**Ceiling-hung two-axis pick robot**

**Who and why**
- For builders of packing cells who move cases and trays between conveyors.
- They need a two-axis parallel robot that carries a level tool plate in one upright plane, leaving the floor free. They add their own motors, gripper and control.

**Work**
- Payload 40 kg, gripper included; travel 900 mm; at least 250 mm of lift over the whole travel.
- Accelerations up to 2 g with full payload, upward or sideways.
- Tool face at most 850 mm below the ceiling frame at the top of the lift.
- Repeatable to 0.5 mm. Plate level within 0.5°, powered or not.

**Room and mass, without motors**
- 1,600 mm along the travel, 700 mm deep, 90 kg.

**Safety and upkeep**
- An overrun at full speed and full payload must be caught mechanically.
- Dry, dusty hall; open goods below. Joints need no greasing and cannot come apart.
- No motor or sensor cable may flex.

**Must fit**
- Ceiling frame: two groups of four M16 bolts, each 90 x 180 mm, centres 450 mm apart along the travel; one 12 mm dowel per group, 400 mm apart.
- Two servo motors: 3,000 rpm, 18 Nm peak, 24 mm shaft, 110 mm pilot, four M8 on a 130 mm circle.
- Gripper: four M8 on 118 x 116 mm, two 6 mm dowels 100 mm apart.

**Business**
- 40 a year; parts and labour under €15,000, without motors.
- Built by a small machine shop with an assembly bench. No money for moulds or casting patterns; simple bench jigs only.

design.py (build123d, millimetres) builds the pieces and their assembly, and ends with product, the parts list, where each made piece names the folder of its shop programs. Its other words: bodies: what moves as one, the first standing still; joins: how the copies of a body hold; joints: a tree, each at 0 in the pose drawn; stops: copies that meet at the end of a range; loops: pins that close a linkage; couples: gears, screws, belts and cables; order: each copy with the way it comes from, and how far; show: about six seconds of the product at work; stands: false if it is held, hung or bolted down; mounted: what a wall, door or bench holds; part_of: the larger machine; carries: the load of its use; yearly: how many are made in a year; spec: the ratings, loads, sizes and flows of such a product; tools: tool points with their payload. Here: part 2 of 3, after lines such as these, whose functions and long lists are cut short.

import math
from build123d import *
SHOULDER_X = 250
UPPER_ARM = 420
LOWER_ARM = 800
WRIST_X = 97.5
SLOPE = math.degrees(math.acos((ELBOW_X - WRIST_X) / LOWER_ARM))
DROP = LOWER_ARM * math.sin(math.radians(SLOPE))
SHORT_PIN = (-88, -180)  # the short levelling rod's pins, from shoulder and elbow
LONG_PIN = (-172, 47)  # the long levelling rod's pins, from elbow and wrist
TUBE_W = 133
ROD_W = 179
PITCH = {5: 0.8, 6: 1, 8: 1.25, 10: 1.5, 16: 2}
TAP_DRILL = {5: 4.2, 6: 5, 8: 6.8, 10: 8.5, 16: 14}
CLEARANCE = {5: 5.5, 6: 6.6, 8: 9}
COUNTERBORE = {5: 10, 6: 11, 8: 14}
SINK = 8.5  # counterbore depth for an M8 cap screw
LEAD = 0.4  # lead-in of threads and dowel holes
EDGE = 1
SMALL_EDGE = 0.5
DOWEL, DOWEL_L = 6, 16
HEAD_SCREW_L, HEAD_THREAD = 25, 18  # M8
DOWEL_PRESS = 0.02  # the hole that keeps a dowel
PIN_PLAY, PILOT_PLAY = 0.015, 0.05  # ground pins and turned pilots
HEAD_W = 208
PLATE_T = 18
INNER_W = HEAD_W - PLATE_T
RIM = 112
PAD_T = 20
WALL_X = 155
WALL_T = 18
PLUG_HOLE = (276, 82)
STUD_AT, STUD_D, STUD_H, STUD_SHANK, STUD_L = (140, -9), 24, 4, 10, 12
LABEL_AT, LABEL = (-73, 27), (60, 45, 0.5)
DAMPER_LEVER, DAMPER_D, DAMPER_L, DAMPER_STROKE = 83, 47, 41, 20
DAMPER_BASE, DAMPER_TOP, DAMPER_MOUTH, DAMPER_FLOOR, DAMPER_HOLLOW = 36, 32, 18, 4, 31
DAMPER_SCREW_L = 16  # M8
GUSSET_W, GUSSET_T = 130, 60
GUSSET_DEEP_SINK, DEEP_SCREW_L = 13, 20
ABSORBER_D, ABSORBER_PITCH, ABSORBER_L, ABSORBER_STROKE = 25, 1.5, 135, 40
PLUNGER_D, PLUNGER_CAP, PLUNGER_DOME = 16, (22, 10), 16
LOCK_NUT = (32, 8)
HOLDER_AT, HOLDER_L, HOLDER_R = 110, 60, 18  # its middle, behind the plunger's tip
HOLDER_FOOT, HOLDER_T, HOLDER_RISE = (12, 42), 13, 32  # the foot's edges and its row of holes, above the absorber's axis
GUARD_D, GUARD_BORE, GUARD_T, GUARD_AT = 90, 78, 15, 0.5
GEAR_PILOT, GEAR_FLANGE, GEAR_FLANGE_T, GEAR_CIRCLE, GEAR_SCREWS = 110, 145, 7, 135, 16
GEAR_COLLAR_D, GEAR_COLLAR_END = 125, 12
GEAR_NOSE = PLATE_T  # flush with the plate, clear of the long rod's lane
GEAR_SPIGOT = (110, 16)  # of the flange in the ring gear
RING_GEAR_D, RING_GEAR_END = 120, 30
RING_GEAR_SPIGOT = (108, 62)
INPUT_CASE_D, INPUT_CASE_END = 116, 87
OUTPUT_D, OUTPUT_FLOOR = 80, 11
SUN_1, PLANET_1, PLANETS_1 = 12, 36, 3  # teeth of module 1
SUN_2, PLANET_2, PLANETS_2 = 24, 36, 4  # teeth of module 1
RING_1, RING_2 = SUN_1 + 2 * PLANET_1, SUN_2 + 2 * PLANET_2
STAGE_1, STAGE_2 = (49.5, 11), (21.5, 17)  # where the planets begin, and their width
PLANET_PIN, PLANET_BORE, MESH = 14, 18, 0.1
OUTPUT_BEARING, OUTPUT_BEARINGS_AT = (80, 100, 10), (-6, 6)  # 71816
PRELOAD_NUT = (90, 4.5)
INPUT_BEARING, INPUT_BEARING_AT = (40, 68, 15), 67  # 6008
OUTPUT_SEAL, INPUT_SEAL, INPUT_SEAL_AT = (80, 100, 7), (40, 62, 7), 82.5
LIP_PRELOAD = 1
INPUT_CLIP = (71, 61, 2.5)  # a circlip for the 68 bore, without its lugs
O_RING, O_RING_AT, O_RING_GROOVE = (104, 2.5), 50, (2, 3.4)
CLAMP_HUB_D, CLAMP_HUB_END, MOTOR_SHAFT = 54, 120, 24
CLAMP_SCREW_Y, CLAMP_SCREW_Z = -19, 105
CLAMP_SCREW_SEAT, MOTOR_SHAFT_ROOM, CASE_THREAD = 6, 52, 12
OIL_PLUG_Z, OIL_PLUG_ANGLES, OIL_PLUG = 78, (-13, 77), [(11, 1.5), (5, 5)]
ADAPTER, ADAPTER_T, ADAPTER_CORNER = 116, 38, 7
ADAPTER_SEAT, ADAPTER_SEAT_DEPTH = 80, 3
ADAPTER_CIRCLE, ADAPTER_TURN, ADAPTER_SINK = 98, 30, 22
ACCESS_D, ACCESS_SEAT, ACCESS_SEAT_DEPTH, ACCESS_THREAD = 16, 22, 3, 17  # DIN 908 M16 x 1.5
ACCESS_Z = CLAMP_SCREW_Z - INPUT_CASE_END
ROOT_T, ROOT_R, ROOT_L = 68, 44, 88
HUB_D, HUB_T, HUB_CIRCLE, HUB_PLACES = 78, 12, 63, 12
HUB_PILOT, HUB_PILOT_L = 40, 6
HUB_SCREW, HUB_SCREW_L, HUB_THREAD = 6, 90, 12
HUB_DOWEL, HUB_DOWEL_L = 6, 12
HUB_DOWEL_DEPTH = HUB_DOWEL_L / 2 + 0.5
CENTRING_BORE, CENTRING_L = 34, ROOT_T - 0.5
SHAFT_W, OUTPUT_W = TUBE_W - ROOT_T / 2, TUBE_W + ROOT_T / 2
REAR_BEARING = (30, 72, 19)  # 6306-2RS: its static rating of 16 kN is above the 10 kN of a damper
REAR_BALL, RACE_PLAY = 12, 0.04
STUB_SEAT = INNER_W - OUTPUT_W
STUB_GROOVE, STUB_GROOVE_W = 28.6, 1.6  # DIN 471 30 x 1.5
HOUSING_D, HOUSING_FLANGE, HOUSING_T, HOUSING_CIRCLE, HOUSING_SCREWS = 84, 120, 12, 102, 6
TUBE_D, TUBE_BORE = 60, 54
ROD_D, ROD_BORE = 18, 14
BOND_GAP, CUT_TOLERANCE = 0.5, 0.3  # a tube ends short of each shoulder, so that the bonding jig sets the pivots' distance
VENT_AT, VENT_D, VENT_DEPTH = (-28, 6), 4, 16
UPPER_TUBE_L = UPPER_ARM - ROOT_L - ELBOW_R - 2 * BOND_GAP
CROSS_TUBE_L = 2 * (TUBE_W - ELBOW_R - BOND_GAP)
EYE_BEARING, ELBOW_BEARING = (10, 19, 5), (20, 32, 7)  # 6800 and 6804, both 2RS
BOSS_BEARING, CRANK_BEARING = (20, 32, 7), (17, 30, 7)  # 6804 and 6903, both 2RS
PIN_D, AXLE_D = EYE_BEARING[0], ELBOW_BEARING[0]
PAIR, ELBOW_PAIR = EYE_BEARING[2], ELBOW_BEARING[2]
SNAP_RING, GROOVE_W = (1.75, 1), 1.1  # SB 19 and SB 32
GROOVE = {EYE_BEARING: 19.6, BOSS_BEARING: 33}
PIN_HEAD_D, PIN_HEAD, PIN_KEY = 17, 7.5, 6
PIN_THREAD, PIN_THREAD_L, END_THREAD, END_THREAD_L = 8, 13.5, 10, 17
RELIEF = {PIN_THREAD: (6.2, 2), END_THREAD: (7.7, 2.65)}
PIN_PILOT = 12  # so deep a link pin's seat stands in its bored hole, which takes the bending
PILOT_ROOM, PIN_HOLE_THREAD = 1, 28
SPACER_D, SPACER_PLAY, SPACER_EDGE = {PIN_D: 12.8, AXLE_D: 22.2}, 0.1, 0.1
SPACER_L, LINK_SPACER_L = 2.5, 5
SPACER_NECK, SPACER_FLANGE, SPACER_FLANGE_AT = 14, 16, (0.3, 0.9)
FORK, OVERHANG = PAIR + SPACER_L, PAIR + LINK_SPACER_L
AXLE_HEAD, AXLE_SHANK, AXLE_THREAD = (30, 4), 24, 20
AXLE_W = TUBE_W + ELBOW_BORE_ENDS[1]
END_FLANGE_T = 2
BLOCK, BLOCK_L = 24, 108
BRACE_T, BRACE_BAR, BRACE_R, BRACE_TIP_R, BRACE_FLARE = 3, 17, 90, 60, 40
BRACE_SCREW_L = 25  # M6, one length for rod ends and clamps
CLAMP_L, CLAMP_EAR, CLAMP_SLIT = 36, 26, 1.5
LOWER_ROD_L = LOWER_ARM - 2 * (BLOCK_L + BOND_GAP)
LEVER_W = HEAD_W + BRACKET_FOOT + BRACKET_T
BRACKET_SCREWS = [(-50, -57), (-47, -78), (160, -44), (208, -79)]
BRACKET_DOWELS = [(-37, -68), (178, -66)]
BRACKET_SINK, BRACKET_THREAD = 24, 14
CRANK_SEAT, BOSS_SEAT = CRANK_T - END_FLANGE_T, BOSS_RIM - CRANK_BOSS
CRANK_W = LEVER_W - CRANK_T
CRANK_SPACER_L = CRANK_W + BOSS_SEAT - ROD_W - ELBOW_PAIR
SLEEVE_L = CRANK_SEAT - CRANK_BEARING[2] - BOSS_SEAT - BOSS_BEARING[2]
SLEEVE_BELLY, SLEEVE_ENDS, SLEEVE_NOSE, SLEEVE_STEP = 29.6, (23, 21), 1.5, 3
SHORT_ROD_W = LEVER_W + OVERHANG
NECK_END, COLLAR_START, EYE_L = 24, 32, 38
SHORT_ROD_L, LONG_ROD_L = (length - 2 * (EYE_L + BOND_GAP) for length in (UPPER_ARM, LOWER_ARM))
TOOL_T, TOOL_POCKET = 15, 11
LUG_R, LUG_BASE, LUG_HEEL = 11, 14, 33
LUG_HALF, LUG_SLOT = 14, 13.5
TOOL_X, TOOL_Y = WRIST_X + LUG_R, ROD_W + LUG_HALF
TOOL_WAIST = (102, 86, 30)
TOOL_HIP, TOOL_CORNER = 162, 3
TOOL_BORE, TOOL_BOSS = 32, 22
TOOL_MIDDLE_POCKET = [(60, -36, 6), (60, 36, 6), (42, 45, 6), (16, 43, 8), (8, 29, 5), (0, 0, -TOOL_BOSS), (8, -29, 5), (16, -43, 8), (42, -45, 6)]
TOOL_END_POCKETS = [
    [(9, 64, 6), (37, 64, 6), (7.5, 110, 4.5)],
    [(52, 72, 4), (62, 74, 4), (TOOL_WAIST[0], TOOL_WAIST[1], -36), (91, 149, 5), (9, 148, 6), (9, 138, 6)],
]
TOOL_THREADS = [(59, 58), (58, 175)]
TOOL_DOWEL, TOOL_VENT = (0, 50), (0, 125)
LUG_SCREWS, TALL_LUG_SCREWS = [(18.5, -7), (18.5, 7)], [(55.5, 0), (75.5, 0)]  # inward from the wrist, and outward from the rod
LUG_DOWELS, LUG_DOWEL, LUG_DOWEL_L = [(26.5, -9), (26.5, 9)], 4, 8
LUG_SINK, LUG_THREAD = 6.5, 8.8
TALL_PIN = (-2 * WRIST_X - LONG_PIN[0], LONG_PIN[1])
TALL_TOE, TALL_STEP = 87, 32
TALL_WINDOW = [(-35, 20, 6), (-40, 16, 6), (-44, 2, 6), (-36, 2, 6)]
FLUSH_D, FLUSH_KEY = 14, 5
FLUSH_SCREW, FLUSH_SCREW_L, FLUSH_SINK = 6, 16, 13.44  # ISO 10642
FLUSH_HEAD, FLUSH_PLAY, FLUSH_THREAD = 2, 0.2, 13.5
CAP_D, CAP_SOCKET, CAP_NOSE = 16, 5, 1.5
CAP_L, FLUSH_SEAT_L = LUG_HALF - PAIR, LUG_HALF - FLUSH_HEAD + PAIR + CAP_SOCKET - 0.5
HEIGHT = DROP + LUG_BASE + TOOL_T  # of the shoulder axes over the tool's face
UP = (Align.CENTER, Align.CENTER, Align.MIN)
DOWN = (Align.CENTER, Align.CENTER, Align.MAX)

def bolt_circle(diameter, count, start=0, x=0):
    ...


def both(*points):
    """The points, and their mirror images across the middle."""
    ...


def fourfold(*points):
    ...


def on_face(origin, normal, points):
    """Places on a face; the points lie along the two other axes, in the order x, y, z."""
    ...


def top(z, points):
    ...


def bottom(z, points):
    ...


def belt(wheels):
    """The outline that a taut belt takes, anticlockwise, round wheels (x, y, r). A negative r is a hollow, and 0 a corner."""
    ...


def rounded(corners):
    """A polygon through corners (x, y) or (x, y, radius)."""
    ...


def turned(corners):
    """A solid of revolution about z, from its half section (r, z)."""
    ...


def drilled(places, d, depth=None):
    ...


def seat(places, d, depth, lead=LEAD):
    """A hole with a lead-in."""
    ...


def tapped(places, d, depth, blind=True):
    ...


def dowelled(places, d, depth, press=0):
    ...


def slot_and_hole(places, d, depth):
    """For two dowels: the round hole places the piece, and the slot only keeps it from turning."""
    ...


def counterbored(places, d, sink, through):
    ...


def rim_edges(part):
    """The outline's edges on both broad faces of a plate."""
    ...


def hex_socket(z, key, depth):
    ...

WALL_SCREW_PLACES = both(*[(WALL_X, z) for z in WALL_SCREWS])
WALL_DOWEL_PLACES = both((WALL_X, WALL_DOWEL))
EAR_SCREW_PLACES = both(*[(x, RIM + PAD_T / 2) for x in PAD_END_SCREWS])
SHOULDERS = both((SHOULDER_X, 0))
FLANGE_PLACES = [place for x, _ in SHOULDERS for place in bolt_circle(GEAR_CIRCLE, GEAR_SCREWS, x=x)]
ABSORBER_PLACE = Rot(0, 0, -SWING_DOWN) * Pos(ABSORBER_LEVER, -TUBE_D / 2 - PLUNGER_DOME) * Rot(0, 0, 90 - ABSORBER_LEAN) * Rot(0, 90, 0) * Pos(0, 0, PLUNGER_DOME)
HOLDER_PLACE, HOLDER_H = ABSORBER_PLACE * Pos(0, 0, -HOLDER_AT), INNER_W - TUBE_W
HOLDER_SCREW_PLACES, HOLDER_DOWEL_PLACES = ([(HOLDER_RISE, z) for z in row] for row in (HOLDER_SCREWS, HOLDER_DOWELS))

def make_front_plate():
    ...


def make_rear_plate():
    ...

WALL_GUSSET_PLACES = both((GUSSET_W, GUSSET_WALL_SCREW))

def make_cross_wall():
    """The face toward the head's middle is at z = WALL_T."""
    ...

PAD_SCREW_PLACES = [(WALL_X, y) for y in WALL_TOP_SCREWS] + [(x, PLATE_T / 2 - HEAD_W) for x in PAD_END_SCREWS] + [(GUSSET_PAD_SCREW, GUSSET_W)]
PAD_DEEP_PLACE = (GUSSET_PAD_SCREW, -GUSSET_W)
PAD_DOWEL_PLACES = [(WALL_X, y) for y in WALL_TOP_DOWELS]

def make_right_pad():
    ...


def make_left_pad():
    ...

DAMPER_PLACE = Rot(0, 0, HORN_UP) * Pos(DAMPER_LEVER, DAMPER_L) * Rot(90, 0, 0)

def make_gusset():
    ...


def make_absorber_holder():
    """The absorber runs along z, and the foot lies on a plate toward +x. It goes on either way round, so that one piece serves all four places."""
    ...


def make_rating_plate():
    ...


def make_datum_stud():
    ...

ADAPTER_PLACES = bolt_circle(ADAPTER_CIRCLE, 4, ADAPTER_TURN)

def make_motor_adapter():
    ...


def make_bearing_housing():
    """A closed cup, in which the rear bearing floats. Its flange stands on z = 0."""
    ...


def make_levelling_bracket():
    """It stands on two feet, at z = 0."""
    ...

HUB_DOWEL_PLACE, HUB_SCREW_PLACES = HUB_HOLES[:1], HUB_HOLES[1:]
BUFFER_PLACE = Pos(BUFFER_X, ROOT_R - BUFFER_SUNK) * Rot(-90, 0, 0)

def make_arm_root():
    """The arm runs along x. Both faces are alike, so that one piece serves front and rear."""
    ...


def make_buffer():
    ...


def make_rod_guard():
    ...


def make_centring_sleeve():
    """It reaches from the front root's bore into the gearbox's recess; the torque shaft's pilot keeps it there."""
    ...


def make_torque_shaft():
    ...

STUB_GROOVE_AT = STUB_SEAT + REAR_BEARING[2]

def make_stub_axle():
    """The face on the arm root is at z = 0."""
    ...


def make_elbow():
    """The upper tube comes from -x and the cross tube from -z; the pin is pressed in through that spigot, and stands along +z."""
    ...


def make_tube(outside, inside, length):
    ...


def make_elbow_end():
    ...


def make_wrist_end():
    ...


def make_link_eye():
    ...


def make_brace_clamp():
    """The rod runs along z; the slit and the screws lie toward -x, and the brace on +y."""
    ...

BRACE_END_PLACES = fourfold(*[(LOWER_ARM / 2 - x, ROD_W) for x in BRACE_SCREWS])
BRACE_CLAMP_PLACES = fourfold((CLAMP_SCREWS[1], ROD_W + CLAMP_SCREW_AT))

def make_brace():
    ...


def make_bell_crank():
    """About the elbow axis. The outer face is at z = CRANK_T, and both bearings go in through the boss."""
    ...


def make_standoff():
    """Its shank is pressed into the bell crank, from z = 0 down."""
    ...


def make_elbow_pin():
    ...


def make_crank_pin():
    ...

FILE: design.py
# Link pins and end screws: the face that bears on the inner rings is at z = 0, and the thread points down

LINK_SEAT_L = PAIR + OVERHANG + PIN_PILOT
ELBOW_SCREW = dict(flange=SPACER_D[AXLE_D], crown=BLOCK / 2 - ELBOW_PAIR + PIN_HEAD)
CRANK_SCREW = dict(flange=SLEEVE_ENDS[1], crown=PIN_HEAD)


def thread_corners(d, length, shoulder):
    (relief, relief_l), tip = RELIEF[d], shoulder - length
    return [(0, tip), (d / 2 - EDGE, tip), (d / 2, tip + EDGE), (d / 2, shoulder - relief_l), (relief / 2, shoulder - relief_l), (relief / 2, shoulder)]


def headed(corners, d, crown, key):
    """A shank's half section, with a round head that has a hexagon socket."""
    with BuildPart() as pin:
        add(turned([*corners, (d / 2, corners[-1][1]), (d / 2, crown - SMALL_EDGE), (d / 2 - SMALL_EDGE, crown), (0, crown)]))
        hex_socket(crown, key, key - 2)
        drilled(top(crown, [(0, 0)]), key, key - 1)
    return pin.part


def make_link_pin():
    r, collar = (PIN_D - PIN_PLAY) / 2, SPACER_D[PIN_D] / 2
    shank = [*thread_corners(PIN_THREAD, PIN_THREAD_L, -LINK_SEAT_L), (r - SMALL_EDGE, -LINK_SEAT_L), (r, SMALL_EDGE - LINK_SEAT_L), (r, 0), (collar, 0), (collar, SPACER_L)]
    return headed(shank, PIN_HEAD_D, PIN_HEAD, PIN_KEY)


def end_screw(flange, crown):
    return headed([*thread_corners(END_THREAD, END_THREAD_L, 0), (flange / 2, 0), (flange / 2, END_FLANGE_T)], PIN_HEAD_D, crown, PIN_KEY)


def make_elbow_screw():
    return end_screw(**ELBOW_SCREW)


def make_crank_screw():
    return end_screw(**CRANK_SCREW)


def make_wrist_pin():
    """Its head bears at z = 0, sunk in one cheek of a lug; its cap clamps the inner rings and the spacer against that cheek."""
    r = (PIN_D - PIN_PLAY) / 2
    with BuildPart() as pin:
        add(headed([(0, -FLUSH_SEAT_L), (r - SMALL_EDGE, -FLUSH_SEAT_L), (r, SMALL_EDGE - FLUSH_SEAT_L), (r, 0)], FLUSH_D - FLUSH_PLAY, FLUSH_HEAD, FLUSH_KEY))
        tapped(bottom(-FLUSH_SEAT_L, [(0, 0)]), FLUSH_SCREW, FLUSH_THREAD)
    return pin.part


def make_wrist_cap():
    """It bears on the inner ring at z = 0, and slides in the fork's other cheek, so that the fork isn't bent."""
    r, nose = (CAP_D - PIN_PLAY) / 2, SPACER_D[PIN_D] / 2
    with BuildPart() as cap:
        add(turned([(0, 0), (nose, 0), (nose, CAP_NOSE), (r - SMALL_EDGE, CAP_NOSE), (r, CAP_NOSE + SMALL_EDGE), (r, CAP_L), (0, CAP_L)]))
        seat(bottom(0, [(0, 0)]), PIN_D, CAP_SOCKET)
        with Locations((0, 0, CAP_L)):
            CounterSinkHole(CLEARANCE[FLUSH_SCREW] / 2, FLUSH_SINK / 2, CAP_L, 90)
    return cap.part


def captive_spacer(length):
    """It bears on the inner ring at z = 0, and its flange lies between the bearing and the eye's rim."""
    bore, nose, flange, neck, (low, high) = (PIN_D + SPACER_PLAY) / 2, SPACER_D[PIN_D] / 2, SPACER_FLANGE / 2, SPACER_NECK / 2, SPACER_FLANGE_AT
    return turned([(bore, 0), (nose, 0), (nose, low), (flange, low), (flange, high), (neck, high), (neck, length - SPACER_EDGE), (neck - SPACER_EDGE, length), (bore, length)])


def make_wrist_spacer():
    return captive_spacer(SPACER_L)


def make_link_spacer():
    return captive_spacer(LINK_SPACER_L)


def make_crank_spacer():
    with BuildPart() as ring:
        add(make_tube(SPACER_D[AXLE_D], AXLE_D + SPACER_PLAY, CRANK_SPACER_L))
        chamfer(rim_edges(ring), SPACER_EDGE)
    return ring.part


def make_inner_sleeve():
    """Between the crank's inner rings. Its belly keeps it in the middle of the crank's bore until the pin is in."""
    wide, narrow = ((bearing[0] + SPACER_PLAY) / 2 for bearing in (BOSS_BEARING, CRANK_BEARING))
    (low, high), belly, step, end = (size / 2 for size in SLEEVE_ENDS), SLEEVE_BELLY / 2, SLEEVE_L - SLEEVE_STEP, SLEEVE_L - SLEEVE_NOSE
    return turned([(wide + LEAD, 0), (low, 0), (low, SLEEVE_NOSE), (belly - SMALL_EDGE, SLEEVE_NOSE), (belly, SLEEVE_NOSE + SMALL_EDGE), (belly, end - SMALL_EDGE),
                   (belly - SMALL_EDGE, end), (high, end), (high, SLEEVE_L), (narrow, SLEEVE_L), (narrow, step + EDGE), (narrow + EDGE, step), (wide, step), (wide, LEAD)])


# Tool plate

def on_tool_plate(places):
    return fourfold(*[(WRIST_X - x, ROD_W + w) for x, w in places])


def tool_plate_outline():
    x, y, r = TOOL_WAIST
    quarter = [(x, y, -r), (TOOL_X - TOOL_CORNER, TOOL_HIP, TOOL_CORNER), (TOOL_X - TOOL_CORNER, TOOL_Y - TOOL_CORNER, TOOL_CORNER)]
    half = [(x, -y, r) for x, y, r in reversed(quarter)] + quarter
    return belt(half + [(-x, -y, r) for x, y, r in half])


def tool_plate_pockets():
    with BuildSketch() as shape:
        for pocket in TOOL_END_POCKETS:
            add(belt(pocket))
        mirror(about=Plane.XZ)
        add(belt(TOOL_MIDDLE_POCKET))
        mirror(about=Plane.YZ)
    return shape.sketch


def make_tool_plate():
    """The tool's face is at z = 0."""
    with BuildPart() as plate:
        extrude(tool_plate_outline(), TOOL_T)
        chamfer(rim_edges(plate), SMALL_EDGE)
        extrude(Pos(0, 0, TOOL_T - TOOL_POCKET) * tool_plate_pockets(), TOOL_POCKET, dir=(0, 0, 1), mode=Mode.SUBTRACT)
        seat(top(TOOL_T, [(0, 0)]), TOOL_BORE, TOOL_T, EDGE)
        seat(bottom(0, [(0, 0)]), TOOL_BORE, TOOL_T, EDGE)
        tapped(bottom(0, fourfold(*TOOL_THREADS)), 8, TOOL_T, blind=False)
        seat(bottom(0, fourfold(TOOL_DOWEL)), DOWEL, TOOL_T)
        drilled(top(TOOL_T, fourfold(TOOL_VENT)), VENT_D)
        counterbored(bottom(0, on_tool_plate(LUG_SCREWS + TALL_LUG_SCREWS)), 5, LUG_SINK, TOOL_T)
        dowelled(top(TOOL_T, on_tool_plate(LUG_DOWELS)), LUG_DOWEL, LUG_DOWEL_L / 2 + 0.5, DOWEL_PRESS)
    return plate.part


def lug_outline():
    return belt([(-LUG_HEEL, -LUG_BASE, 0), (LUG_R, -LUG_BASE, 0), (0, 0, LUG_R), (3 - LUG_HEEL, 2 - LUG_BASE, 3)])


def tall_lug_outline():
    return belt([(-TALL_TOE, -LUG_BASE, 0), (LUG_R, -LUG_BASE, 0), (0, 0, LUG_R), (TALL_PIN[0] + LUG_R + 6.5, LUG_R + 6.5, -6.5), (*TALL_PIN, LUG_R), (4 - TALL_TOE, -10, 4)])


def lug_base(places):
    return on_face(LUG_BASE, (0, -1, 0), [(-x, w) for x, w in places])


def head_cheek(at):
    """The hole in the cheek that takes a wrist pin's head."""
    with Locations(*bottom(-LUG_HALF, [at])):
        CounterBoreHole(PIN_D / 2, FLUSH_D / 2, FLUSH_HEAD, LUG_HALF)


def fork(outline):
    """A lug about its wrist pin; the solid part lies toward -x, and the pin's head toward -z."""
    side = [(-LUG_SLOT, FORK), (LUG_R - EDGE, FORK), (LUG_R + EDGE, FORK + 2 * EDGE)]
    with BuildPart() as lug:
        extrude(outline, LUG_HALF, both=True)
        extrude(Plane.XZ * rounded([(x, -z) for x, z in side] + side[::-1]), TALL_TOE, both=True, mode=Mode.SUBTRACT)
        seat(top(LUG_HALF, [(0, 0)]), CAP_D, LUG_HALF)
        head_cheek((0, 0))
        tapped(lug_base(LUG_SCREWS), 5, LUG_THREAD)
        slot_and_hole(lug_base(LUG_DOWELS), LUG_DOWEL, LUG_DOWEL_L / 2)
    return lug.part


def make_lug():
    return fork(lug_outline())


def make_tall_lug():
    with BuildPart() as lug:
        add(fork(tall_lug_outline()))
        extrude(belt(TALL_WINDOW), LUG_HALF, both=True, mode=Mode.SUBTRACT)
        with Locations((0, TALL_STEP, -FORK)):
            Box(2 * TALL_TOE, TALL_TOE, TALL_TOE, align=(Align.CENTER, Align.MIN, Align.MIN), mode=Mode.SUBTRACT)
        head_cheek(TALL_PIN)
        tapped(lug_base(TALL_LUG_SCREWS), 5, LUG_THREAD)
        drilled(lug_base(TALL_LUG_SCREWS[1:]), TAP_DRILL[5])
    return lug.part


# The bought gearbox: z = 0 is its mounting face, and the motor stands toward +z

OUTPUT_FACE = OUTPUT_W - HEAD_W
ORBIT_1, ORBIT_2 = (SUN_1 + PLANET_1) / 2, (SUN_2 + PLANET_2) / 2
PLANET_PLACES_1, PLANET_PLACES_2 = bolt_circle(2 * ORBIT_1, PLANETS_1), bolt_circle(2 * ORBIT_2, PLANETS_2)


def make_gearbox_flange():
    r, bore, (first, second), (spigot, end) = GEAR_PILOT / 2 - PILOT_PLAY / 2, OUTPUT_BEARING[1] / 2, OUTPUT_BEARINGS_AT, GEAR_SPIGOT
    collar, ring = GEAR_COLLAR_D / 2, RING_GEAR_D / 2
    with BuildPart() as flange:
        add(turned([(bore, -GEAR_NOSE), (r - EDGE, -GEAR_NOSE), (r, EDGE - GEAR_NOSE), (r, 0), (GEAR_FLANGE / 2, 0), (GEAR_FLANGE / 2, GEAR_FLANGE_T - SMALL_EDGE),
                    (GEAR_FLANGE / 2 - SMALL_EDGE, GEAR_FLANGE_T), (collar, GEAR_FLANGE_T), (collar, GEAR_COLLAR_END - EDGE), (collar - EDGE, GEAR_COLLAR_END), (ring, GEAR_COLLAR_END),
                    (ring, GEAR_FLANGE_T), (spigot / 2, GEAR_FLANGE_T), (spigot / 2, end), (bore, end), (bore, second), (bore - 3, second),
                    (bore - 3, first + OUTPUT_BEARING[2]), (bore, first + OUTPUT_BEARING[2])]))
        drilled(top(GEAR_FLANGE_T, bolt_circle(GEAR_CIRCLE, GEAR_SCREWS)), CLEARANCE[5])
    return flange.part


def make_ring_gear():
    first, second, (spigot, end) = RING_1 / 2 + MESH, RING_2 / 2 + MESH, RING_GEAR_SPIGOT
    (depth, width), (socket, floor) = O_RING_GROOVE, GEAR_SPIGOT
    with BuildPart() as gear:
        add(turned([(second, floor), (socket / 2, floor), (socket / 2, GEAR_FLANGE_T), (RING_GEAR_D / 2, GEAR_FLANGE_T), (RING_GEAR_D / 2, RING_GEAR_END - EDGE),
                    (RING_GEAR_D / 2 - EDGE, RING_GEAR_END), (spigot / 2, RING_GEAR_END), (spigot / 2, end), (first, end), (first, STAGE_1[0] - 4), (second, sum(STAGE_2) + 3.5)]))
        with Locations((0, 0, O_RING_AT - width / 2)):
            add(make_tube(spigot, spigot - 2 * depth, width), mode=Mode.SUBTRACT)
    return gear.part


def make_input_case():
    r, bore, seal, (spigot, start) = INPUT_CASE_D / 2, INPUT_BEARING[1] / 2, INPUT_SEAL[1] / 2, RING_GEAR_SPIGOT
    pilot, end, shoulder = (ADAPTER_SEAT - PILOT_PLAY) / 2, INPUT_CASE_END + ADAPTER_SEAT_DEPTH - 0.5, INPUT_BEARING_AT + INPUT_BEARING[2]
    with BuildPart() as case:
        add(turned([(spigot / 2, RING_GEAR_END), (r, RING_GEAR_END), (r, INPUT_CASE_END), (pilot, INPUT_CASE_END), (pilot, end - SMALL_EDGE), (pilot - SMALL_EDGE, end), (seal, end),
                    (seal, shoulder), (bore, shoulder), (bore, start), (spigot / 2, start)]))
        with Locations((0, 0, INPUT_BEARING_AT)):
            Cylinder(INPUT_CLIP[0] / 2, INPUT_CLIP[2] + 0.15, align=DOWN, mode=Mode.SUBTRACT)
        tapped(top(INPUT_CASE_END, ADAPTER_PLACES), 5, CASE_THREAD)
        for size in OIL_PLUG:
            drilled([Rot(0, 0, angle) * Pos(r, 0, OIL_PLUG_Z) * Rot(0, 90, 0) for angle in OIL_PLUG_ANGLES], *size)
    return case.part


def make_output_carrier():
    r, cage, (start, width) = OUTPUT_D / 2, RING_2 / 2 - 2, STAGE_2
    shoulder = OUTPUT_BEARINGS_AT[1] + OUTPUT_BEARING[2]
    with BuildPart() as carrier:
        add(turned([(0, OUTPUT_FACE), (r - SMALL_EDGE, OUTPUT_FACE), (r, OUTPUT_FACE + SMALL_EDGE), (r, shoulder), (r + 3, shoulder), (cage, shoulder + 3), (cage, start - 0.5),
                    (20, start - 0.5), (20, OUTPUT_FACE + OUTPUT_FLOOR), (0, OUTPUT_FACE + OUTPUT_FLOOR)]))
        with BuildSketch(Plane.XY.offset(start - 0.5)):
            with Locations(*PLANET_PLACES_2, *bolt_circle(2 * cage - PLANET_PIN - 2, PLANETS_2, 45)):
                Circle(PLANET_PIN / 2)
        extrude(amount=width + 1)
        with BuildSketch(Plane.XY.offset(start + width + 0.5)):
            Circle(cage)
            Circle(SUN_2 / 2 + 3, mode=Mode.SUBTRACT)
        extrude(amount=3)
        seat(bottom(OUTPUT_FACE, [(0, 0)]), HUB_PILOT, HUB_PILOT_L, SMALL_EDGE)
        tapped(bottom(OUTPUT_FACE, HUB_SCREW_PLACES), HUB_SCREW, HUB_THREAD)
        dowelled(bottom(OUTPUT_FACE, HUB_DOWEL_PLACE), HUB_DOWEL, HUB_DOWEL_DEPTH)
    return carrier.part


def make_first_carrier():
    (start, width), sun, thrust = STAGE_1, SUN_2 / 2 - MESH, sum(STAGE_2) + 3.7
    with BuildPart() as carrier:
        add(turned([(0, STAGE_2[0]), (sun, STAGE_2[0]), (sun, thrust), (sun + 7, thrust), (sun + 7, start - 6), (ORBIT_1 + 9, start - 6), (ORBIT_1 + 9, start - 0.5), (0, start - 0.5)]))
        with Locations(*top(start - 0.5, PLANET_PLACES_1)):
            Cylinder(PLANET_PIN / 2, width + 1, align=UP)
    return carrier.part


def make_planet(teeth, width):
    return make_tube(teeth - 2 * MESH, PLANET_BORE, width)


def make_needle_cage(width):
    return make_tube(PLANET_BORE, PLANET_PIN + 0.05, width)


def make_preload_nut():
    outside, width = PRELOAD_NUT
    with BuildPart() as nut:
        add(make_tube(outside, OUTPUT_D, width))
        with PolarLocations(outside / 2, 4):
            Box(4, 6, width, align=UP, mode=Mode.SUBTRACT)
    return nut.part


def make_o_ring():
    bore, cord = O_RING
    with BuildPart() as ring:
        Torus((bore + cord) / 2, cord / 2)
    return ring.part


def make_input_shaft():
    r, hub, bore, start = INPUT_BEARING[0] / 2, CLAMP_HUB_D / 2, MOTOR_SHAFT / 2, INPUT_CASE_END + 5
    screw = on_face(CLAMP_SCREW_SEAT, (1, 0, 0), [(CLAMP_SCREW_Y, CLAMP_SCREW_Z)])
    with BuildPart() as shaft:
        add(turned([(0, STAGE_1[0]), (SUN_1 / 2 - MESH, STAGE_1[0]), (SUN_1 / 2 - MESH, INPUT_BEARING_AT - 3), (r + 3, INPUT_BEARING_AT - 3), (r + 3, INPUT_BEARING_AT), (r, INPUT_BEARING_AT), (r, start),
                    (hub, start), (hub, CLAMP_HUB_END - EDGE), (hub - EDGE, CLAMP_HUB_END), (bore + 5, CLAMP_HUB_END), (bore + 4, CLAMP_HUB_END - EDGE), (bore + EDGE, CLAMP_HUB_END - EDGE),
                    (bore, CLAMP_HUB_END - 2), (bore, CLAMP_HUB_END - MOTOR_SHAFT_ROOM), (0, CLAMP_HUB_END - MOTOR_SHAFT_ROOM)]))
        with Locations((0, 0, start)):
            Box(CLAMP_SLIT, hub, hub, align=(Align.CENTER, Align.MAX, Align.MIN), mode=Mode.SUBTRACT)
        with Locations(*screw):
            Cylinder(COUNTERBORE[6] / 2, hub, align=UP, mode=Mode.SUBTRACT)
            Hole(CLEARANCE[6] / 2, CLAMP_SCREW_SEAT)
            Hole(3)
    return shaft.part


def make_lip_seal(bore, outside, width):
    r, rim = bore / 2, outside / 2
    return turned([(r + 2, 0), (rim, 0), (rim, width), (rim - 1.5, width), (rim - 1.5, 1.5), (r + 3.5, 1.5), (r + 2.5, width - 1), (r - LIP_PRELOAD, width - 1), (r - LIP_PRELOAD, width - 2)])


# Standard parts

RING_EDGE, RING_GAP = 0.3, 5


def make_inner_ring(bore, outside, width):
    r, shoulder = bore / 2, bore / 2 + 0.16 * (outside - bore)
    return turned([(r + RING_EDGE, 0), (shoulder, 0), (shoulder, width), (r + RING_EDGE, width), (r, width - RING_EDGE), (r, RING_EDGE)])


def make_outer_ring(bore, outside, width):
    """With its balls and seals."""
    r, inside = outside / 2, bore / 2 + 0.16 * (outside - bore) + 0.05
    race = r - 0.16 * (outside - bore)
    return turned([(inside, 0.3), (race, 0.3), (race, 0), (r - RING_EDGE, 0), (r, RING_EDGE), (r, width - RING_EDGE), (r - RING_EDGE, width), (race, width),
                   (race, width - 0.3), (inside, width - 0.3)])


def ball_track(ring, ball, mode):
    """The rear bearing's outer ring floats in its housing, and is carried by the balls in the inner ring's groove."""
    bore, outside, width = REAR_BEARING
    with BuildPart() as part:
        add(ring)
        with Locations((0, 0, width / 2)):
            Torus((bore + outside) / 4, ball / 2, mode=mode)
    return part.part


def make_rear_inner_ring():
    return ball_track(make_inner_ring(*REAR_BEARING), REAR_BALL + 2 * RACE_PLAY, Mode.SUBTRACT)


def make_rear_outer_ring():
    return ball_track(make_outer_ring(*REAR_BEARING), REAR_BALL, Mode.ADD)


def make_split_ring(outside, inside, width):
    with BuildPart() as ring:
        add(make_tube(outside, inside, width))
        Box(outside, RING_GAP, outside, align=(Align.MIN, Align.CENTER, Align.CENTER), mode=Mode.SUBTRACT)
    return ring.part


def make_snap_ring(bearing):
    return make_split_ring(GROOVE[bearing], GROOVE[bearing] - 2 * SNAP_RING[0], SNAP_RING[1])


def make_shaft_circlip():
    """DIN 471 30 x 1.5."""
    r = STUB_GROOVE / 2
    with BuildPart() as ring:
        with BuildSketch():
            with Locations((0, 0.7)):
                Circle(r + 2.8)
            with Locations(*both((4.1, -r - 1.8))):
                Rectangle(4, 6)
            Circle(r, mode=Mode.SUBTRACT)
            Rectangle(4.2, 2 * r, align=(Align.CENTER, Align.MAX), mode=Mode.SUBTRACT)
            with Locations(*both((4.1, -r - 2.4))):
                Circle(1, mode=Mode.SUBTRACT)
        extrude(amount=1.5)
    return ring.part


def make_damper():
    """A hollow barrel that stands on z = 0; its screw goes in through the mouth, and bears on a bush in its floor."""
    hole, mouth = CLEARANCE[8] / 2, DAMPER_MOUTH / 2
    with BuildPart() as damper:
        with BuildSketch(Plane.XZ):
            with BuildLine():
                Polyline((mouth, DAMPER_FLOOR), (hole, DAMPER_FLOOR), (hole, 0), (DAMPER_BASE / 2, 0))
                ThreePointArc((DAMPER_BASE / 2, 0), (DAMPER_D / 2, DAMPER_L / 2), (DAMPER_TOP / 2, DAMPER_L))
                Line((DAMPER_TOP / 2, DAMPER_L), (mouth, DAMPER_L))
                ThreePointArc((mouth, DAMPER_L), (DAMPER_HOLLOW / 2, (DAMPER_L + DAMPER_FLOOR) / 2), (mouth, DAMPER_FLOOR))
            make_face()
        revolve(axis=Axis.Z)
    return damper.part


# The shock absorber: the tip of its plunger is at z = 0
ABSORBER_FRONT = -PLUNGER_CAP[1] - ABSORBER_STROKE
ABSORBER_BACK = ABSORBER_FRONT - ABSORBER_L


def make_shock_absorber():
    """Threaded from end to end. The front is the plunger's guide sleeve, and its fixed stop."""
    r, sleeve, floor = ABSORBER_D / 2, (PLUNGER_D + PILOT_PLAY) / 2, ABSORBER_FRONT - ABSORBER_STROKE - PLUNGER_D
    return turned([(0, ABSORBER_BACK), (r - EDGE, ABSORBER_BACK), (r, ABSORBER_BACK + EDGE), (r, ABSORBER_FRONT - EDGE), (r - EDGE, ABSORBER_FRONT), (sleeve, ABSORBER_FRONT),
                   (sleeve, floor), (0, floor)])


def make_plunger():
    r, (cap, cap_l), end = PLUNGER_D / 2, PLUNGER_CAP, ABSORBER_FRONT - PLUNGER_D
    with BuildPart() as plunger:
        with BuildSketch(Plane.XZ):
            with BuildLine():
                rim = (cap / 2, math.sqrt(PLUNGER_DOME**2 - cap**2 / 4) - PLUNGER_DOME)
                Polyline((0, 0), (0, end), (r, end), (r, -cap_l), (cap / 2, -cap_l), rim)
                RadiusArc((0, 0), rim, PLUNGER_DOME)
            make_face()
        revolve(axis=Axis.Z)
    return plunger.part


def make_lock_nut():
    key, height = LOCK_NUT
    with BuildPart() as nut:
        with BuildSketch():
            RegularPolygon(key / 2, 6, major_radius=False)
            Circle(ABSORBER_D / 2, mode=Mode.SUBTRACT)
        extrude(amount=height)
    return nut.part


def shank_corners(d, length):
    return [(0, -length), (d / 2 - 0.6, -length), (d / 2, 0.6 - length), (d / 2, 0)]


def make_cap_screw(d, length):
    """ISO 4762."""
    head, key = {5: (8.5, 4), 6: (10, 5), 8: (13, 6)}[d]
    with BuildPart() as screw:
        add(turned([*shank_corners(d, length), (head / 2, 0), (head / 2, 0.9 * d), (head / 2 - 0.1 * d, d), (0, d)]))
        hex_socket(d, key, d / 2)
    return screw.part

def make_button_screw(d, length):
    """ISO 7380."""
    head, height, key = {5: (9.5, 2.75, 3), 6: (10.5, 3.3, 4)}[d]
    with BuildPart() as screw:
        with BuildSketch(Plane.XZ):
            with BuildLine():
                Polyline((0.4 * d, height), (0, height), *shank_corners(d, length), (head / 2, 0), (head / 2, 0.15 * height))
                RadiusArc((0.4 * d, height), (head / 2, 0.15 * height), d)
            make_face()
        revolve(axis=Axis.Z)
        hex_socket(height, key, 0.6 * height)
    return screw.part


def make_dowel(d, length):
    """ISO 2338."""
    r, lead = d / 2, d / 10
    return turned([(0, 0), (r - lead, 0), (r, lead), (r, length - lead), (r - lead, length), (0, length)])


def make_countersunk_screw():
    """ISO 10642 M6; the top of its head is at z = 0."""
    with BuildPart() as screw:
        add(turned([*shank_corners(FLUSH_SCREW, FLUSH_SCREW_L)[:-1], (FLUSH_SCREW / 2, (FLUSH_SCREW - FLUSH_SINK) / 2), (FLUSH_SINK / 2, 0), (0, 0)]))
        hex_socket(0, 4, 2.5)
    return screw.part


def make_access_plug():
    """DIN 908 M16 x 1.5."""
    with BuildPart() as plug:
        add(turned([*shank_corners(ACCESS_D, 12), (10.5, 0), (10.5, 2.5), (10, 3), (0, 3)]))
        hex_socket(3, 8, 7.5)
    return plug.part


# Places. In FACE, x runs to the right, y up and z toward the gearboxes.

FACE = Pos(0, 0, HEIGHT) * Rot(90, 0, 0)
HALF_TURN = Rot(0, 0, 180)
FLIP = Rot(180, 0, 0)
ALONG = Rot(0, 90, 0)
SIDES = [FACE, HALF_TURN * FACE]
PLATES = [side * Pos(0, 0, INNER_W) for side in SIDES]
WALLS = [side * Pos(WALL_X + WALL_T / 2, 0) * Rot(0, -90, 0) for side in SIDES]
PADS = Pos(0, 0, HEIGHT + RIM)
ARMS = [side * Pos(SHOULDER_X, 0) for side in SIDES]
GEARBOXES = [FACE * Pos(x, 0, HEAD_W) for x, _ in SHOULDERS]
HUBS = [FACE * Pos(SHOULDER_X, 0), FACE * Pos(-SHOULDER_X, 0) * HALF_TURN]
OUTPUTS = [hub * Pos(0, 0, HEAD_W) for hub in HUBS]
ADAPTERS = [gearbox * Pos(0, 0, INPUT_CASE_END) for gearbox in GEARBOXES]
STUBS = [hub * FLIP * Pos(0, 0, OUTPUT_W) for hub in HUBS]
HOUSINGS = [hub * FLIP * Pos(0, 0, HEAD_W) for hub in HUBS]
ROOTS = [arm * Pos(0, 0, w) for arm in ARMS for w in (TUBE_W, -TUBE_W)]
GUSSETS = [arm * Pos(0, 0, w) for arm in ARMS for w in (GUSSET_W, -GUSSET_W)]
ABSORBERS = [place * ABSORBER_PLACE for place in ROOTS]
HOLDERS = [place * HOLDER_PLACE * turn for place, turn in zip(ROOTS, 2 * (Rot(0, 180, 0), Pos()))]
GUARDS = [side * Pos(SHOULDER_X, 0, OUTPUT_W + GUARD_AT) for side in SIDES]
ELBOWS = [arm * Pos(UPPER_ARM, 0) for arm in ARMS]
ELBOW_ENDS = [elbow * turn for elbow in ELBOWS for turn in (Pos(), FLIP)]
CRANKS = [elbow * Pos(0, 0, CRANK_W) for elbow in ELBOWS]
FOREARMS = [side * Pos(WRIST_X, -DROP) * Rot(0, 0, SLOPE) for side in SIDES]
RODS = [forearm * Pos(0, 0, w) for forearm in FOREARMS for w in (ROD_W, -ROD_W)]
BRACES = [forearm * Pos(LOWER_ARM / 2, BLOCK / 2) * Rot(-90, 0, 0) for forearm in FOREARMS]
SHORT_RODS = [arm * Pos(*SHORT_PIN, SHORT_ROD_W) for arm in ARMS]
LONG_RODS = [side * Pos(WRIST_X + LONG_PIN[0], LONG_PIN[1] - DROP, ROD_W) * Rot(0, 0, SLOPE) for side in SIDES]
ELBOW_EYES = [rod * Pos(LOWER_ARM, 0) * HALF_TURN * turn for rod, turn in zip(RODS, 2 * (Pos(), FLIP))]
LINK_EYES = [eye for short, long in zip(SHORT_RODS, LONG_RODS) for eye in (short, short * Pos(UPPER_ARM, 0) * HALF_TURN, long * Pos(LOWER_ARM, 0) * HALF_TURN * FLIP, long * FLIP)]
EYES = ELBOW_EYES + RODS + LINK_EYES
FLUSH_PIN_EYES, LINK_PIN_EYES = (4, 5, 6, 7, 11, 15), (8, 9, 10, 12, 13, 14)
FLUSH_PINS, LINK_PINS = ([EYES[eye] for eye in eyes] for eyes in (FLUSH_PIN_EYES, LINK_PIN_EYES))
FORKS = [side * Pos(WRIST_X, -DROP, w) for side in SIDES for w in (ROD_W, -ROD_W)]
LUG_PLACES = [(sign * (WRIST_X - x), -ROD_W - w) for sign, places in ((1, LUG_SCREWS), (-1, LUG_SCREWS + TALL_LUG_SCREWS)) for x, w in places]

if __name__ == "__main__":
    wall, gusset, adapter, housing, bracket = make_cross_wall(), make_gusset(), make_motor_adapter(), make_bearing_housing(), make_levelling_bracket()
    root, buffer, shaft, stub, elbow = make_arm_root(), make_buffer(), make_torque_shaft(), make_stub_axle(), make_elbow()
    holder, rod_guard, centring_sleeve = make_absorber_holder(), make_rod_guard(), make_centring_sleeve()
    damper, absorber, plunger, lock_nut = make_damper(), make_shock_absorber(), make_plunger(), make_lock_nut()
    elbow_end, wrist_end, link_eye, clamp, brace = make_elbow_end(), make_wrist_end(), make_link_eye(), make_brace_clamp(), make_brace()
    crank, standoff, lug, tall_lug = make_bell_crank(), make_standoff(), make_lug(), make_tall_lug()
    link_pin, elbow_pin, crank_pin, wrist_pin = make_link_pin(), make_elbow_pin(), make_crank_pin(), make_wrist_pin()
    elbow_screw, crank_screw, wrist_cap = make_elbow_screw(), make_crank_screw(), make_wrist_cap()
    wrist_spacer, link_spacer, crank_spacer, inner_sleeve = make_wrist_spacer(), make_link_spacer(), make_crank_spacer(), make_inner_sleeve()
    upper_tube, cross_tube = make_tube(TUBE_D, TUBE_BORE, UPPER_TUBE_L), make_tube(TUBE_D, TUBE_BORE, CROSS_TUBE_L)
    lower_rod, short_rod, long_rod = (make_tube(ROD_D, ROD_BORE, length) for length in (LOWER_ROD_L, SHORT_ROD_L, LONG_ROD_L))
    flange, ring_gear, input_case = make_gearbox_flange(), make_ring_gear(), make_input_case()
    output_carrier, first_carrier, input_shaft = make_output_carrier(), make_first_carrier(), make_input_shaft()
    first_planet, second_planet = make_planet(PLANET_1, STAGE_1[1]), make_planet(PLANET_2, STAGE_2[1])
    first_needles, second_needles = make_needle_cage(STAGE_1[1]), make_needle_cage(STAGE_2[1])
    preload_nut, input_clip, o_ring = make_preload_nut(), make_split_ring(*INPUT_CLIP), make_o_ring()
    output_seal, input_seal = make_lip_seal(*OUTPUT_SEAL), make_lip_seal(*INPUT_SEAL)
    bearings = (EYE_BEARING, ELBOW_BEARING, BOSS_BEARING, CRANK_BEARING, OUTPUT_BEARING, INPUT_BEARING)
    eye_inner, elbow_inner, boss_inner, crank_inner, output_inner, input_inner = (make_inner_ring(*size) for size in bearings)
    eye_outer, elbow_outer, boss_outer, crank_outer, output_outer, input_outer = (make_outer_ring(*size) for size in bearings)
    rear_inner, rear_outer = make_rear_inner_ring(), make_rear_outer_ring()
    eye_ring, elbow_ring, crank_ring, circlip = make_snap_ring(EYE_BEARING), make_snap_ring(ELBOW_BEARING), make_snap_ring(BOSS_BEARING), make_shaft_circlip()
    head_screw, hub_screw, short_m5, long_m5, m6_screw = (make_cap_screw(*size) for size in ((8, HEAD_SCREW_L), (HUB_SCREW, HUB_SCREW_L), (5, 16), (5, 25), (6, 20)))
    plug_screw, brace_screw, long_m6 = make_button_screw(5, 10), make_cap_screw(6, BRACE_SCREW_L), make_cap_screw(6, 25)
    deep_screw, damper_screw = make_cap_screw(8, DEEP_SCREW_L), make_cap_screw(8, DAMPER_SCREW_L)
    dowel, hub_dowel, lug_dowel = make_dowel(DOWEL, DOWEL_L), make_dowel(HUB_DOWEL, HUB_DOWEL_L), make_dowel(LUG_DOWEL, LUG_DOWEL_L)
    wrist_screw, access_plug = make_countersunk_screw(), make_access_plug()

    assembly = Compound(children=[
        PLATES[0] * make_front_plate(),  # Front plate-1
        PLATES[1] * make_rear_plate(),  # Rear plate-1
        *[place * wall for place in WALLS],  # Cross wall
        PADS * make_right_pad(),  # Right pad-1
        PADS * make_left_pad(),  # Left pad-1
        *[place * Pos(0, 0, -GUSSET_T / 2) * gusset for place in GUSSETS],  # Gusset
        *[place * DAMPER_PLACE * damper for place in GUSSETS],  # Damper
        *[place * DAMPER_PLACE * Pos(0, 0, DAMPER_FLOOR) * damper_screw for place in GUSSETS],  # Damper screw
        *[place * holder for place in HOLDERS],  # Absorber holder
        *[place * absorber for place in ABSORBERS],  # Shock absorber
        *[place * plunger for place in ABSORBERS],  # Plunger
        *[place * Pos(0, 0, -HOLDER_AT - HOLDER_L / 2 - LOCK_NUT[1]) * lock_nut for place in ABSORBERS],  # Lock nut
        *[place * at * head_screw for place in HOLDERS for at in on_face(HOLDER_T - HOLDER_H, (-1, 0, 0), HOLDER_SCREW_PLACES)],  # Holder screw
        *[place * at * dowel for place in HOLDERS for at in on_face(HOLDER_H - DOWEL_L / 2, (1, 0, 0), HOLDER_DOWEL_PLACES)],  # Holder dowel
        FACE * Pos(*LABEL_AT, HEAD_W) * make_rating_plate(),  # Rating plate-1
        PLATES[1] * Pos(*STUD_AT) * FLIP * make_datum_stud(),  # Datum stud-1
        *[place * adapter for place in ADAPTERS],  # Motor adapter
        *[place * housing for place in HOUSINGS],  # Bearing housing
        *[side * Pos(0, 0, HEAD_W) * bracket for side in SIDES],  # Levelling bracket
        *[plate * Pos(*at, PLATE_T - SINK) * head_screw for plate in PLATES for at in WALL_SCREW_PLACES],  # Wall screw
        *[plate * Pos(*at, -DOWEL_L / 2) * dowel for plate in PLATES for at in WALL_DOWEL_PLACES],  # Wall dowel
        *[PADS * Pos(*at, PAD_T - SINK) * head_screw for at in both(*PAD_SCREW_PLACES)],  # Pad screw
        *[PADS * Pos(*at, PAD_T - GUSSET_DEEP_SINK) * deep_screw for at in both(PAD_DEEP_PLACE)],  # Deep pad screw
        *[PADS * Pos(*at, -DOWEL_L / 2) * dowel for at in both(*PAD_DOWEL_PLACES)],  # Pad dowel
        *[PLATES[1] * Pos(*at, PLATE_T - SINK) * head_screw for at in EAR_SCREW_PLACES],  # Ear screw
        *[place * Pos(*at, WALL_T - SINK) * head_screw for place in WALLS for at in WALL_GUSSET_PLACES],  # Gusset screw
        *[side * Pos(*at, LEVER_W - BRACKET_SINK) * head_screw for side in SIDES for at in BRACKET_SCREWS],  # Bracket screw
        *[side * Pos(*at, HEAD_W - DOWEL_L / 2) * dowel for side in SIDES for at in BRACKET_DOWELS],  # Bracket dowel
        *[plate * Pos(*at, PLATE_T) * plug_screw for plate in PLATES for at in both(PLUG_HOLE)],  # Blanking screw
        *[FACE * Pos(*at, HEAD_W + GEAR_FLANGE_T) * short_m5 for at in FLANGE_PLACES],  # Flange screw
        *[place * Pos(*at, ADAPTER_T - ADAPTER_SINK) * long_m5 for place in ADAPTERS for at in ADAPTER_PLACES],  # Adapter screw
        *[place * Pos(ADAPTER / 2 - ACCESS_SEAT_DEPTH, CLAMP_SCREW_Y, ACCESS_Z) * ALONG * access_plug for place in ADAPTERS],  # Access plug
        *[place * Pos(*at, HOUSING_T) * long_m6 for place in HOUSINGS for at in bolt_circle(HOUSING_CIRCLE, HOUSING_SCREWS)],  # Housing screw
        *[place * flange for place in GEARBOXES],  # Gearbox flange
        *[place * ring_gear for place in GEARBOXES],  # Ring gear
        *[place * input_case for place in GEARBOXES],  # Input case
        *[place * output_carrier for place in OUTPUTS],  # Output carrier
        *[place * first_carrier for place in GEARBOXES],  # First carrier
        *[place * input_shaft for place in GEARBOXES],  # Input shaft
        *[place * Pos(CLAMP_SCREW_SEAT, CLAMP_SCREW_Y, CLAMP_SCREW_Z) * ALONG * m6_screw for place in GEARBOXES],  # Coupling screw
        *[place * Pos(*at, STAGE_1[0]) * first_planet for place in GEARBOXES for at in PLANET_PLACES_1],  # First planet
        *[place * Pos(*at, STAGE_2[0]) * second_planet for place in OUTPUTS for at in PLANET_PLACES_2],  # Second planet
        *[place * Pos(*at, STAGE_1[0]) * first_needles for place in GEARBOXES for at in PLANET_PLACES_1],  # First needle cage
        *[place * Pos(*at, STAGE_2[0]) * second_needles for place in OUTPUTS for at in PLANET_PLACES_2],  # Second needle cage
        *[place * Pos(0, 0, OUTPUT_BEARINGS_AT[0]) * FLIP * preload_nut for place in OUTPUTS],  # Preload nut
        *[place * Pos(0, 0, INPUT_BEARING_AT) * FLIP * input_clip for place in GEARBOXES],  # Input circlip
        *[place * Pos(0, 0, O_RING_AT) * o_ring for place in GEARBOXES],  # Case O-ring
        *[place * Pos(0, 0, z) * output_inner for place in GEARBOXES for z in OUTPUT_BEARINGS_AT],  # Output bearing inner ring
        *[place * Pos(0, 0, z) * output_outer for place in GEARBOXES for z in OUTPUT_BEARINGS_AT],  # Output bearing outer ring
        *[place * Pos(0, 0, INPUT_BEARING_AT) * input_inner for place in GEARBOXES],  # Input bearing inner ring
        *[place * Pos(0, 0, INPUT_BEARING_AT) * input_outer for place in GEARBOXES],  # Input bearing outer ring
        *[place * Pos(0, 0, -GEAR_NOSE) * output_seal for place in GEARBOXES],  # Output seal
        *[place * Pos(0, 0, INPUT_SEAL_AT + INPUT_SEAL[2]) * FLIP * input_seal for place in GEARBOXES],  # Input seal
        *[arm * shaft for arm in ARMS],  # Torque shaft
        *[place * root for place in ROOTS],  # Arm root
        *[place * BUFFER_PLACE * buffer for place in ROOTS],  # Buffer
        *[place * rod_guard for place in GUARDS],  # Rod guard
        *[hub * Pos(0, 0, OUTPUT_W + HUB_PILOT_L - CENTRING_L) * centring_sleeve for hub in HUBS],  # Centring sleeve
        *[place * Pos(*HUB_DOWEL_PLACE[0], z - HUB_DOWEL_L / 2) * hub_dowel for place in ROOTS for z in (ROOT_T / 2, -ROOT_T / 2)],  # Hub dowel
        *[hub * turn * Pos(*at, HUB_T - SHAFT_W) * hub_screw for hub in HUBS for turn in (FLIP, Pos()) for at in HUB_SCREW_PLACES],  # Hub screw
        *[place * stub for place in STUBS],  # Stub axle
        *[place * Pos(0, 0, STUB_SEAT) * rear_inner for place in STUBS],  # Rear bearing inner ring
        *[place * Pos(0, 0, STUB_SEAT) * rear_outer for place in STUBS],  # Rear bearing outer ring
        *[place * Pos(0, 0, STUB_GROOVE_AT) * circlip for place in STUBS],  # Shaft circlip
        *[place * Pos(ROOT_L + BOND_GAP, 0) * ALONG * upper_tube for place in ROOTS],  # Upper tube
        *[place * Pos(0, 0, TUBE_W) * elbow for place in ELBOW_ENDS],  # Elbow
        *[place * Pos(0, 0, -CROSS_TUBE_L / 2) * cross_tube for place in ELBOWS],  # Cross tube
        *[place * Pos(0, 0, AXLE_W) * elbow_pin for place in ELBOW_ENDS[1::2]],  # Elbow pin
        *[place * Pos(0, 0, ROD_W + ELBOW_PAIR) * elbow_screw for place in ELBOW_ENDS[1::2]],  # Elbow screw
        *[place * Pos(0, 0, AXLE_W) * crank_pin for place in ELBOWS],  # Crank pin
        *[place * Pos(0, 0, CRANK_SEAT) * crank_screw for place in CRANKS],  # Crank screw
        *[place * Pos(0, 0, ROD_W + ELBOW_PAIR) * crank_spacer for place in ELBOWS],  # Crank spacer
        *[place * crank for place in CRANKS],  # Bell crank
        *[place * Pos(*LONG_PIN) * FLIP * standoff for place in CRANKS],  # Standoff
        *[place * Pos(0, 0, CRANK_SEAT - CRANK_BEARING[2]) * crank_inner for place in CRANKS],  # Crank bearing inner ring
        *[place * Pos(0, 0, CRANK_SEAT - CRANK_BEARING[2]) * crank_outer for place in CRANKS],  # Crank bearing outer ring
        *[place * Pos(0, 0, BOSS_SEAT + BOSS_BEARING[2]) * inner_sleeve for place in CRANKS],  # Inner sleeve
        *[place * Pos(0, 0, BOSS_SEAT) * boss_inner for place in CRANKS],  # Boss bearing inner ring
        *[place * Pos(0, 0, BOSS_SEAT) * boss_outer for place in CRANKS],  # Boss bearing outer ring
        *[place * Pos(0, 0, BOSS_SEAT) * FLIP * crank_ring for place in CRANKS],  # Crank snap ring
        *[place * elbow_end for place in ELBOW_EYES],  # Elbow end
        *[place * wrist_end for place in RODS],  # Wrist end
        *[place * Pos(BLOCK_L + BOND_GAP, 0) * ALONG * lower_rod for place in RODS],  # Lower rod
        *[place * Pos(LOWER_ARM / 2, 0, side * ROD_W) * Rot(0, -side * 90, 0) * clamp for place in FOREARMS for side in (1, -1)],  # Brace clamp
        *[place * brace for place in BRACES],  # Brace
        *[place * Pos(*at, BRACE_T) * brace_screw for place in BRACES for at in BRACE_END_PLACES],  # Brace screw
        *[place * Pos(*at, BRACE_T) * brace_screw for place in BRACES for at in BRACE_CLAMP_PLACES],  # Clamp screw
        *[place * Pos(EYE_L + BOND_GAP, 0) * ALONG * short_rod for place in SHORT_RODS],  # Short rod
        *[place * Pos(EYE_L + BOND_GAP, 0) * ALONG * long_rod for place in LONG_RODS],  # Long rod
        *[place * link_eye for place in LINK_EYES],  # Link eye
        *[eye * Pos(0, 0, z) * elbow_inner for eye in ELBOW_EYES for z in (-ELBOW_PAIR, 0)],  # Elbow bearing inner ring
        *[eye * Pos(0, 0, z) * elbow_outer for eye in ELBOW_EYES for z in (-ELBOW_PAIR, 0)],  # Elbow bearing outer ring
        *[eye * Pos(0, 0, ELBOW_PAIR) * elbow_ring for eye in ELBOW_EYES],  # Elbow snap ring
        *[eye * Pos(0, 0, z) * eye_inner for eye in RODS + LINK_EYES for z in (-PAIR, 0)],  # Eye bearing inner ring
        *[eye * Pos(0, 0, z) * eye_outer for eye in RODS + LINK_EYES for z in (-PAIR, 0)],  # Eye bearing outer ring
        *[eye * Pos(0, 0, PAIR) * eye_ring for eye in RODS + LINK_EYES],  # Eye snap ring
        *[place * Pos(0, 0, PAIR) * link_pin for place in LINK_PINS],  # Link pin
        *[place * FLIP * Pos(0, 0, PAIR) * link_spacer for place in LINK_PINS],  # Link spacer
        *[place * FLIP * Pos(0, 0, PAIR) * wrist_spacer for place in FLUSH_PINS],  # Wrist spacer
        *[place * FLIP * Pos(0, 0, LUG_HALF - FLUSH_HEAD) * wrist_pin for place in FLUSH_PINS],  # Wrist pin
        *[place * Pos(0, 0, PAIR) * wrist_cap for place in FLUSH_PINS],  # Wrist cap
        *[place * Pos(0, 0, LUG_HALF) * wrist_screw for place in FLUSH_PINS],  # Wrist screw
        Pos() * make_tool_plate(),  # Tool plate-1
        *[place * lug for place in FORKS[0::2]],  # Lug
        *[place * tall_lug for place in FORKS[1::2]],  # Tall lug
        *[turn * Pos(*at, LUG_SINK) * FLIP * short_m5 for turn in (Pos(), HALF_TURN) for at in LUG_PLACES],  # Lug screw
        *[Pos(*at, TOOL_T - LUG_DOWEL_L / 2 - 0.5) * lug_dowel for at in on_tool_plate(LUG_DOWELS)],  # Lug dowel
    ])


# What is made and what is bought

RED, SILVER, BLACK = "#ad5257 anodised", "#c3c3c8 anodised", "#2b2b2b anodised"
STEEL, NICKEL, DARK_NICKEL = "stainless steel", "#c4c4c4 nickel", "#6d6d6d nickel"
CARBON = "#464843 plastic"  # the ground skin of a carbon and epoxy laminate
AL6061, AL7075, CRMO, STAINLESS = "aluminium 6061-T6", "aluminium 7075-T6", "alloy steel 42CrMo4", "stainless steel 303"
GEARBOX = "planetary gearbox, two stages, 40 to 1, flange 145, output ISO 9409-1-63-11-M6, 375 N m rated, 600 N m peak, 3 arcmin"
ABSORBER = f"hydraulic shock absorber M{ABSORBER_D}x{ABSORBER_PITCH}, stroke {ABSORBER_STROKE}, 200 J a stroke, for 0.3 to 1.5 m/s, with side load sleeve and polyurethane cap"
DAMPER = f"profile damper {DAMPER_D} x {DAMPER_L}, co-polyester elastomer, steel bush for M8, stroke {DAMPER_STROKE}, 140 J and 10 kN in an emergency stop"
CARBON_DENSITY = 1.55e-3


def made(name, material, finish, threads=()):
    return {name: {"folder": name.lower().replace(" ", "_"), "material": material, "finish": finish, **({"threads": list(threads)} if threads else {})}}


def thread(d, start, way, length, male=False, pitch=None):
    return {"male": male, "d": d, "pitch": pitch or PITCH[d], "from": list(start), "to": list(Vector(start) + Vector(way) * length)}


def screw_thread(d, length, shoulder):
    relief_l = RELIEF[d][1]
    return [thread(d, (0, 0, shoulder - relief_l), (0, 0, -1), length - relief_l, True)]


def pin_nut(x, y, face, depth):
    pilot = PIN_PILOT + PILOT_ROOM
    return [thread(PIN_THREAD, (x, y, face - pilot), (0, 0, -1), depth - pilot)]


def axle_nut(journals):
    return [thread(END_THREAD, (0, 0, journals[-1][1]), (0, 0, -1), AXLE_THREAD)]


def carbon(outside, inside, length):
    grams = round(math.pi / 4 * (outside**2 - inside**2) * length * CARBON_DENSITY)
    return {"bought": f"carbon fibre tube {outside} h9 x {inside}, roll wrapped and ground, cut to {length:g} +-{CUT_TOLERANCE}", "material": "carbon fibre", "finish": CARBON, "grams": grams}


def gearbox_part(grams, finish="steel", material="steel", **more):
    return {"bought": GEARBOX, "material": material, "finish": finish, "grams": grams, **more}


def snap_ring(bearing, grams):
    return {"bought": f"bore circlip without lugs SB {bearing[1]} x 1, groove {GROOVE[bearing]} x {GROOVE_W}", "material": "spring steel", "finish": "blackened steel", "grams": grams}


def rear_bearing(grams):
    return {"bought": "ball bearing 6306-2RS, 30 x 72 x 19", "material": "bearing steel", "finish": "steel", "grams": grams}


def absorber_part(grams, finish, **more):
    return {"bought": ABSORBER, "material": "steel", "finish": finish, "grams": grams, **more}


def copies(name, *numbers):
    return [f"{name}-{k}" for k in numbers]


def run(name, first, count):
    return copies(name, *range(first, first + count))


def half(name, each, k):
    """The copies on the right (k = 0) or on the left (k = 1)."""
    return run(name, k * each + 1, each)


def on_holders(name, each, rear):
    """The copies that belong to the two absorber holders on the front plate (rear = 0) or on the rear plate."""
    return [copy for holder in PLATE_HOLDERS[rear] for copy in half(name, each, holder)]


def eye_parts(name, each, *eyes):
    """The elbows' eyes come first, and have bearings of their own size."""
    elbows = len(ELBOW_EYES)
    return [copy for eye in eyes for copy in (half(f"Elbow {name}", each, eye) if eye < elbows else half(f"Eye {name}", each, eye - elbows))]


def eye_rings(which, *eyes):
    return eye_parts(f"bearing {which} ring", 2, *eyes)


def in_eyes(*eyes):
    return eye_rings("outer", *eyes) + eye_parts("snap ring", 1, *eyes)


def point(place):
    return [round(v, 4) for v in place.position]


def hinge(name, on, moves, place, axis, **more):
    return {"name": name, "type": "hinge", "on": on, "moves": moves, "at": point(place), "axis": axis, **more}
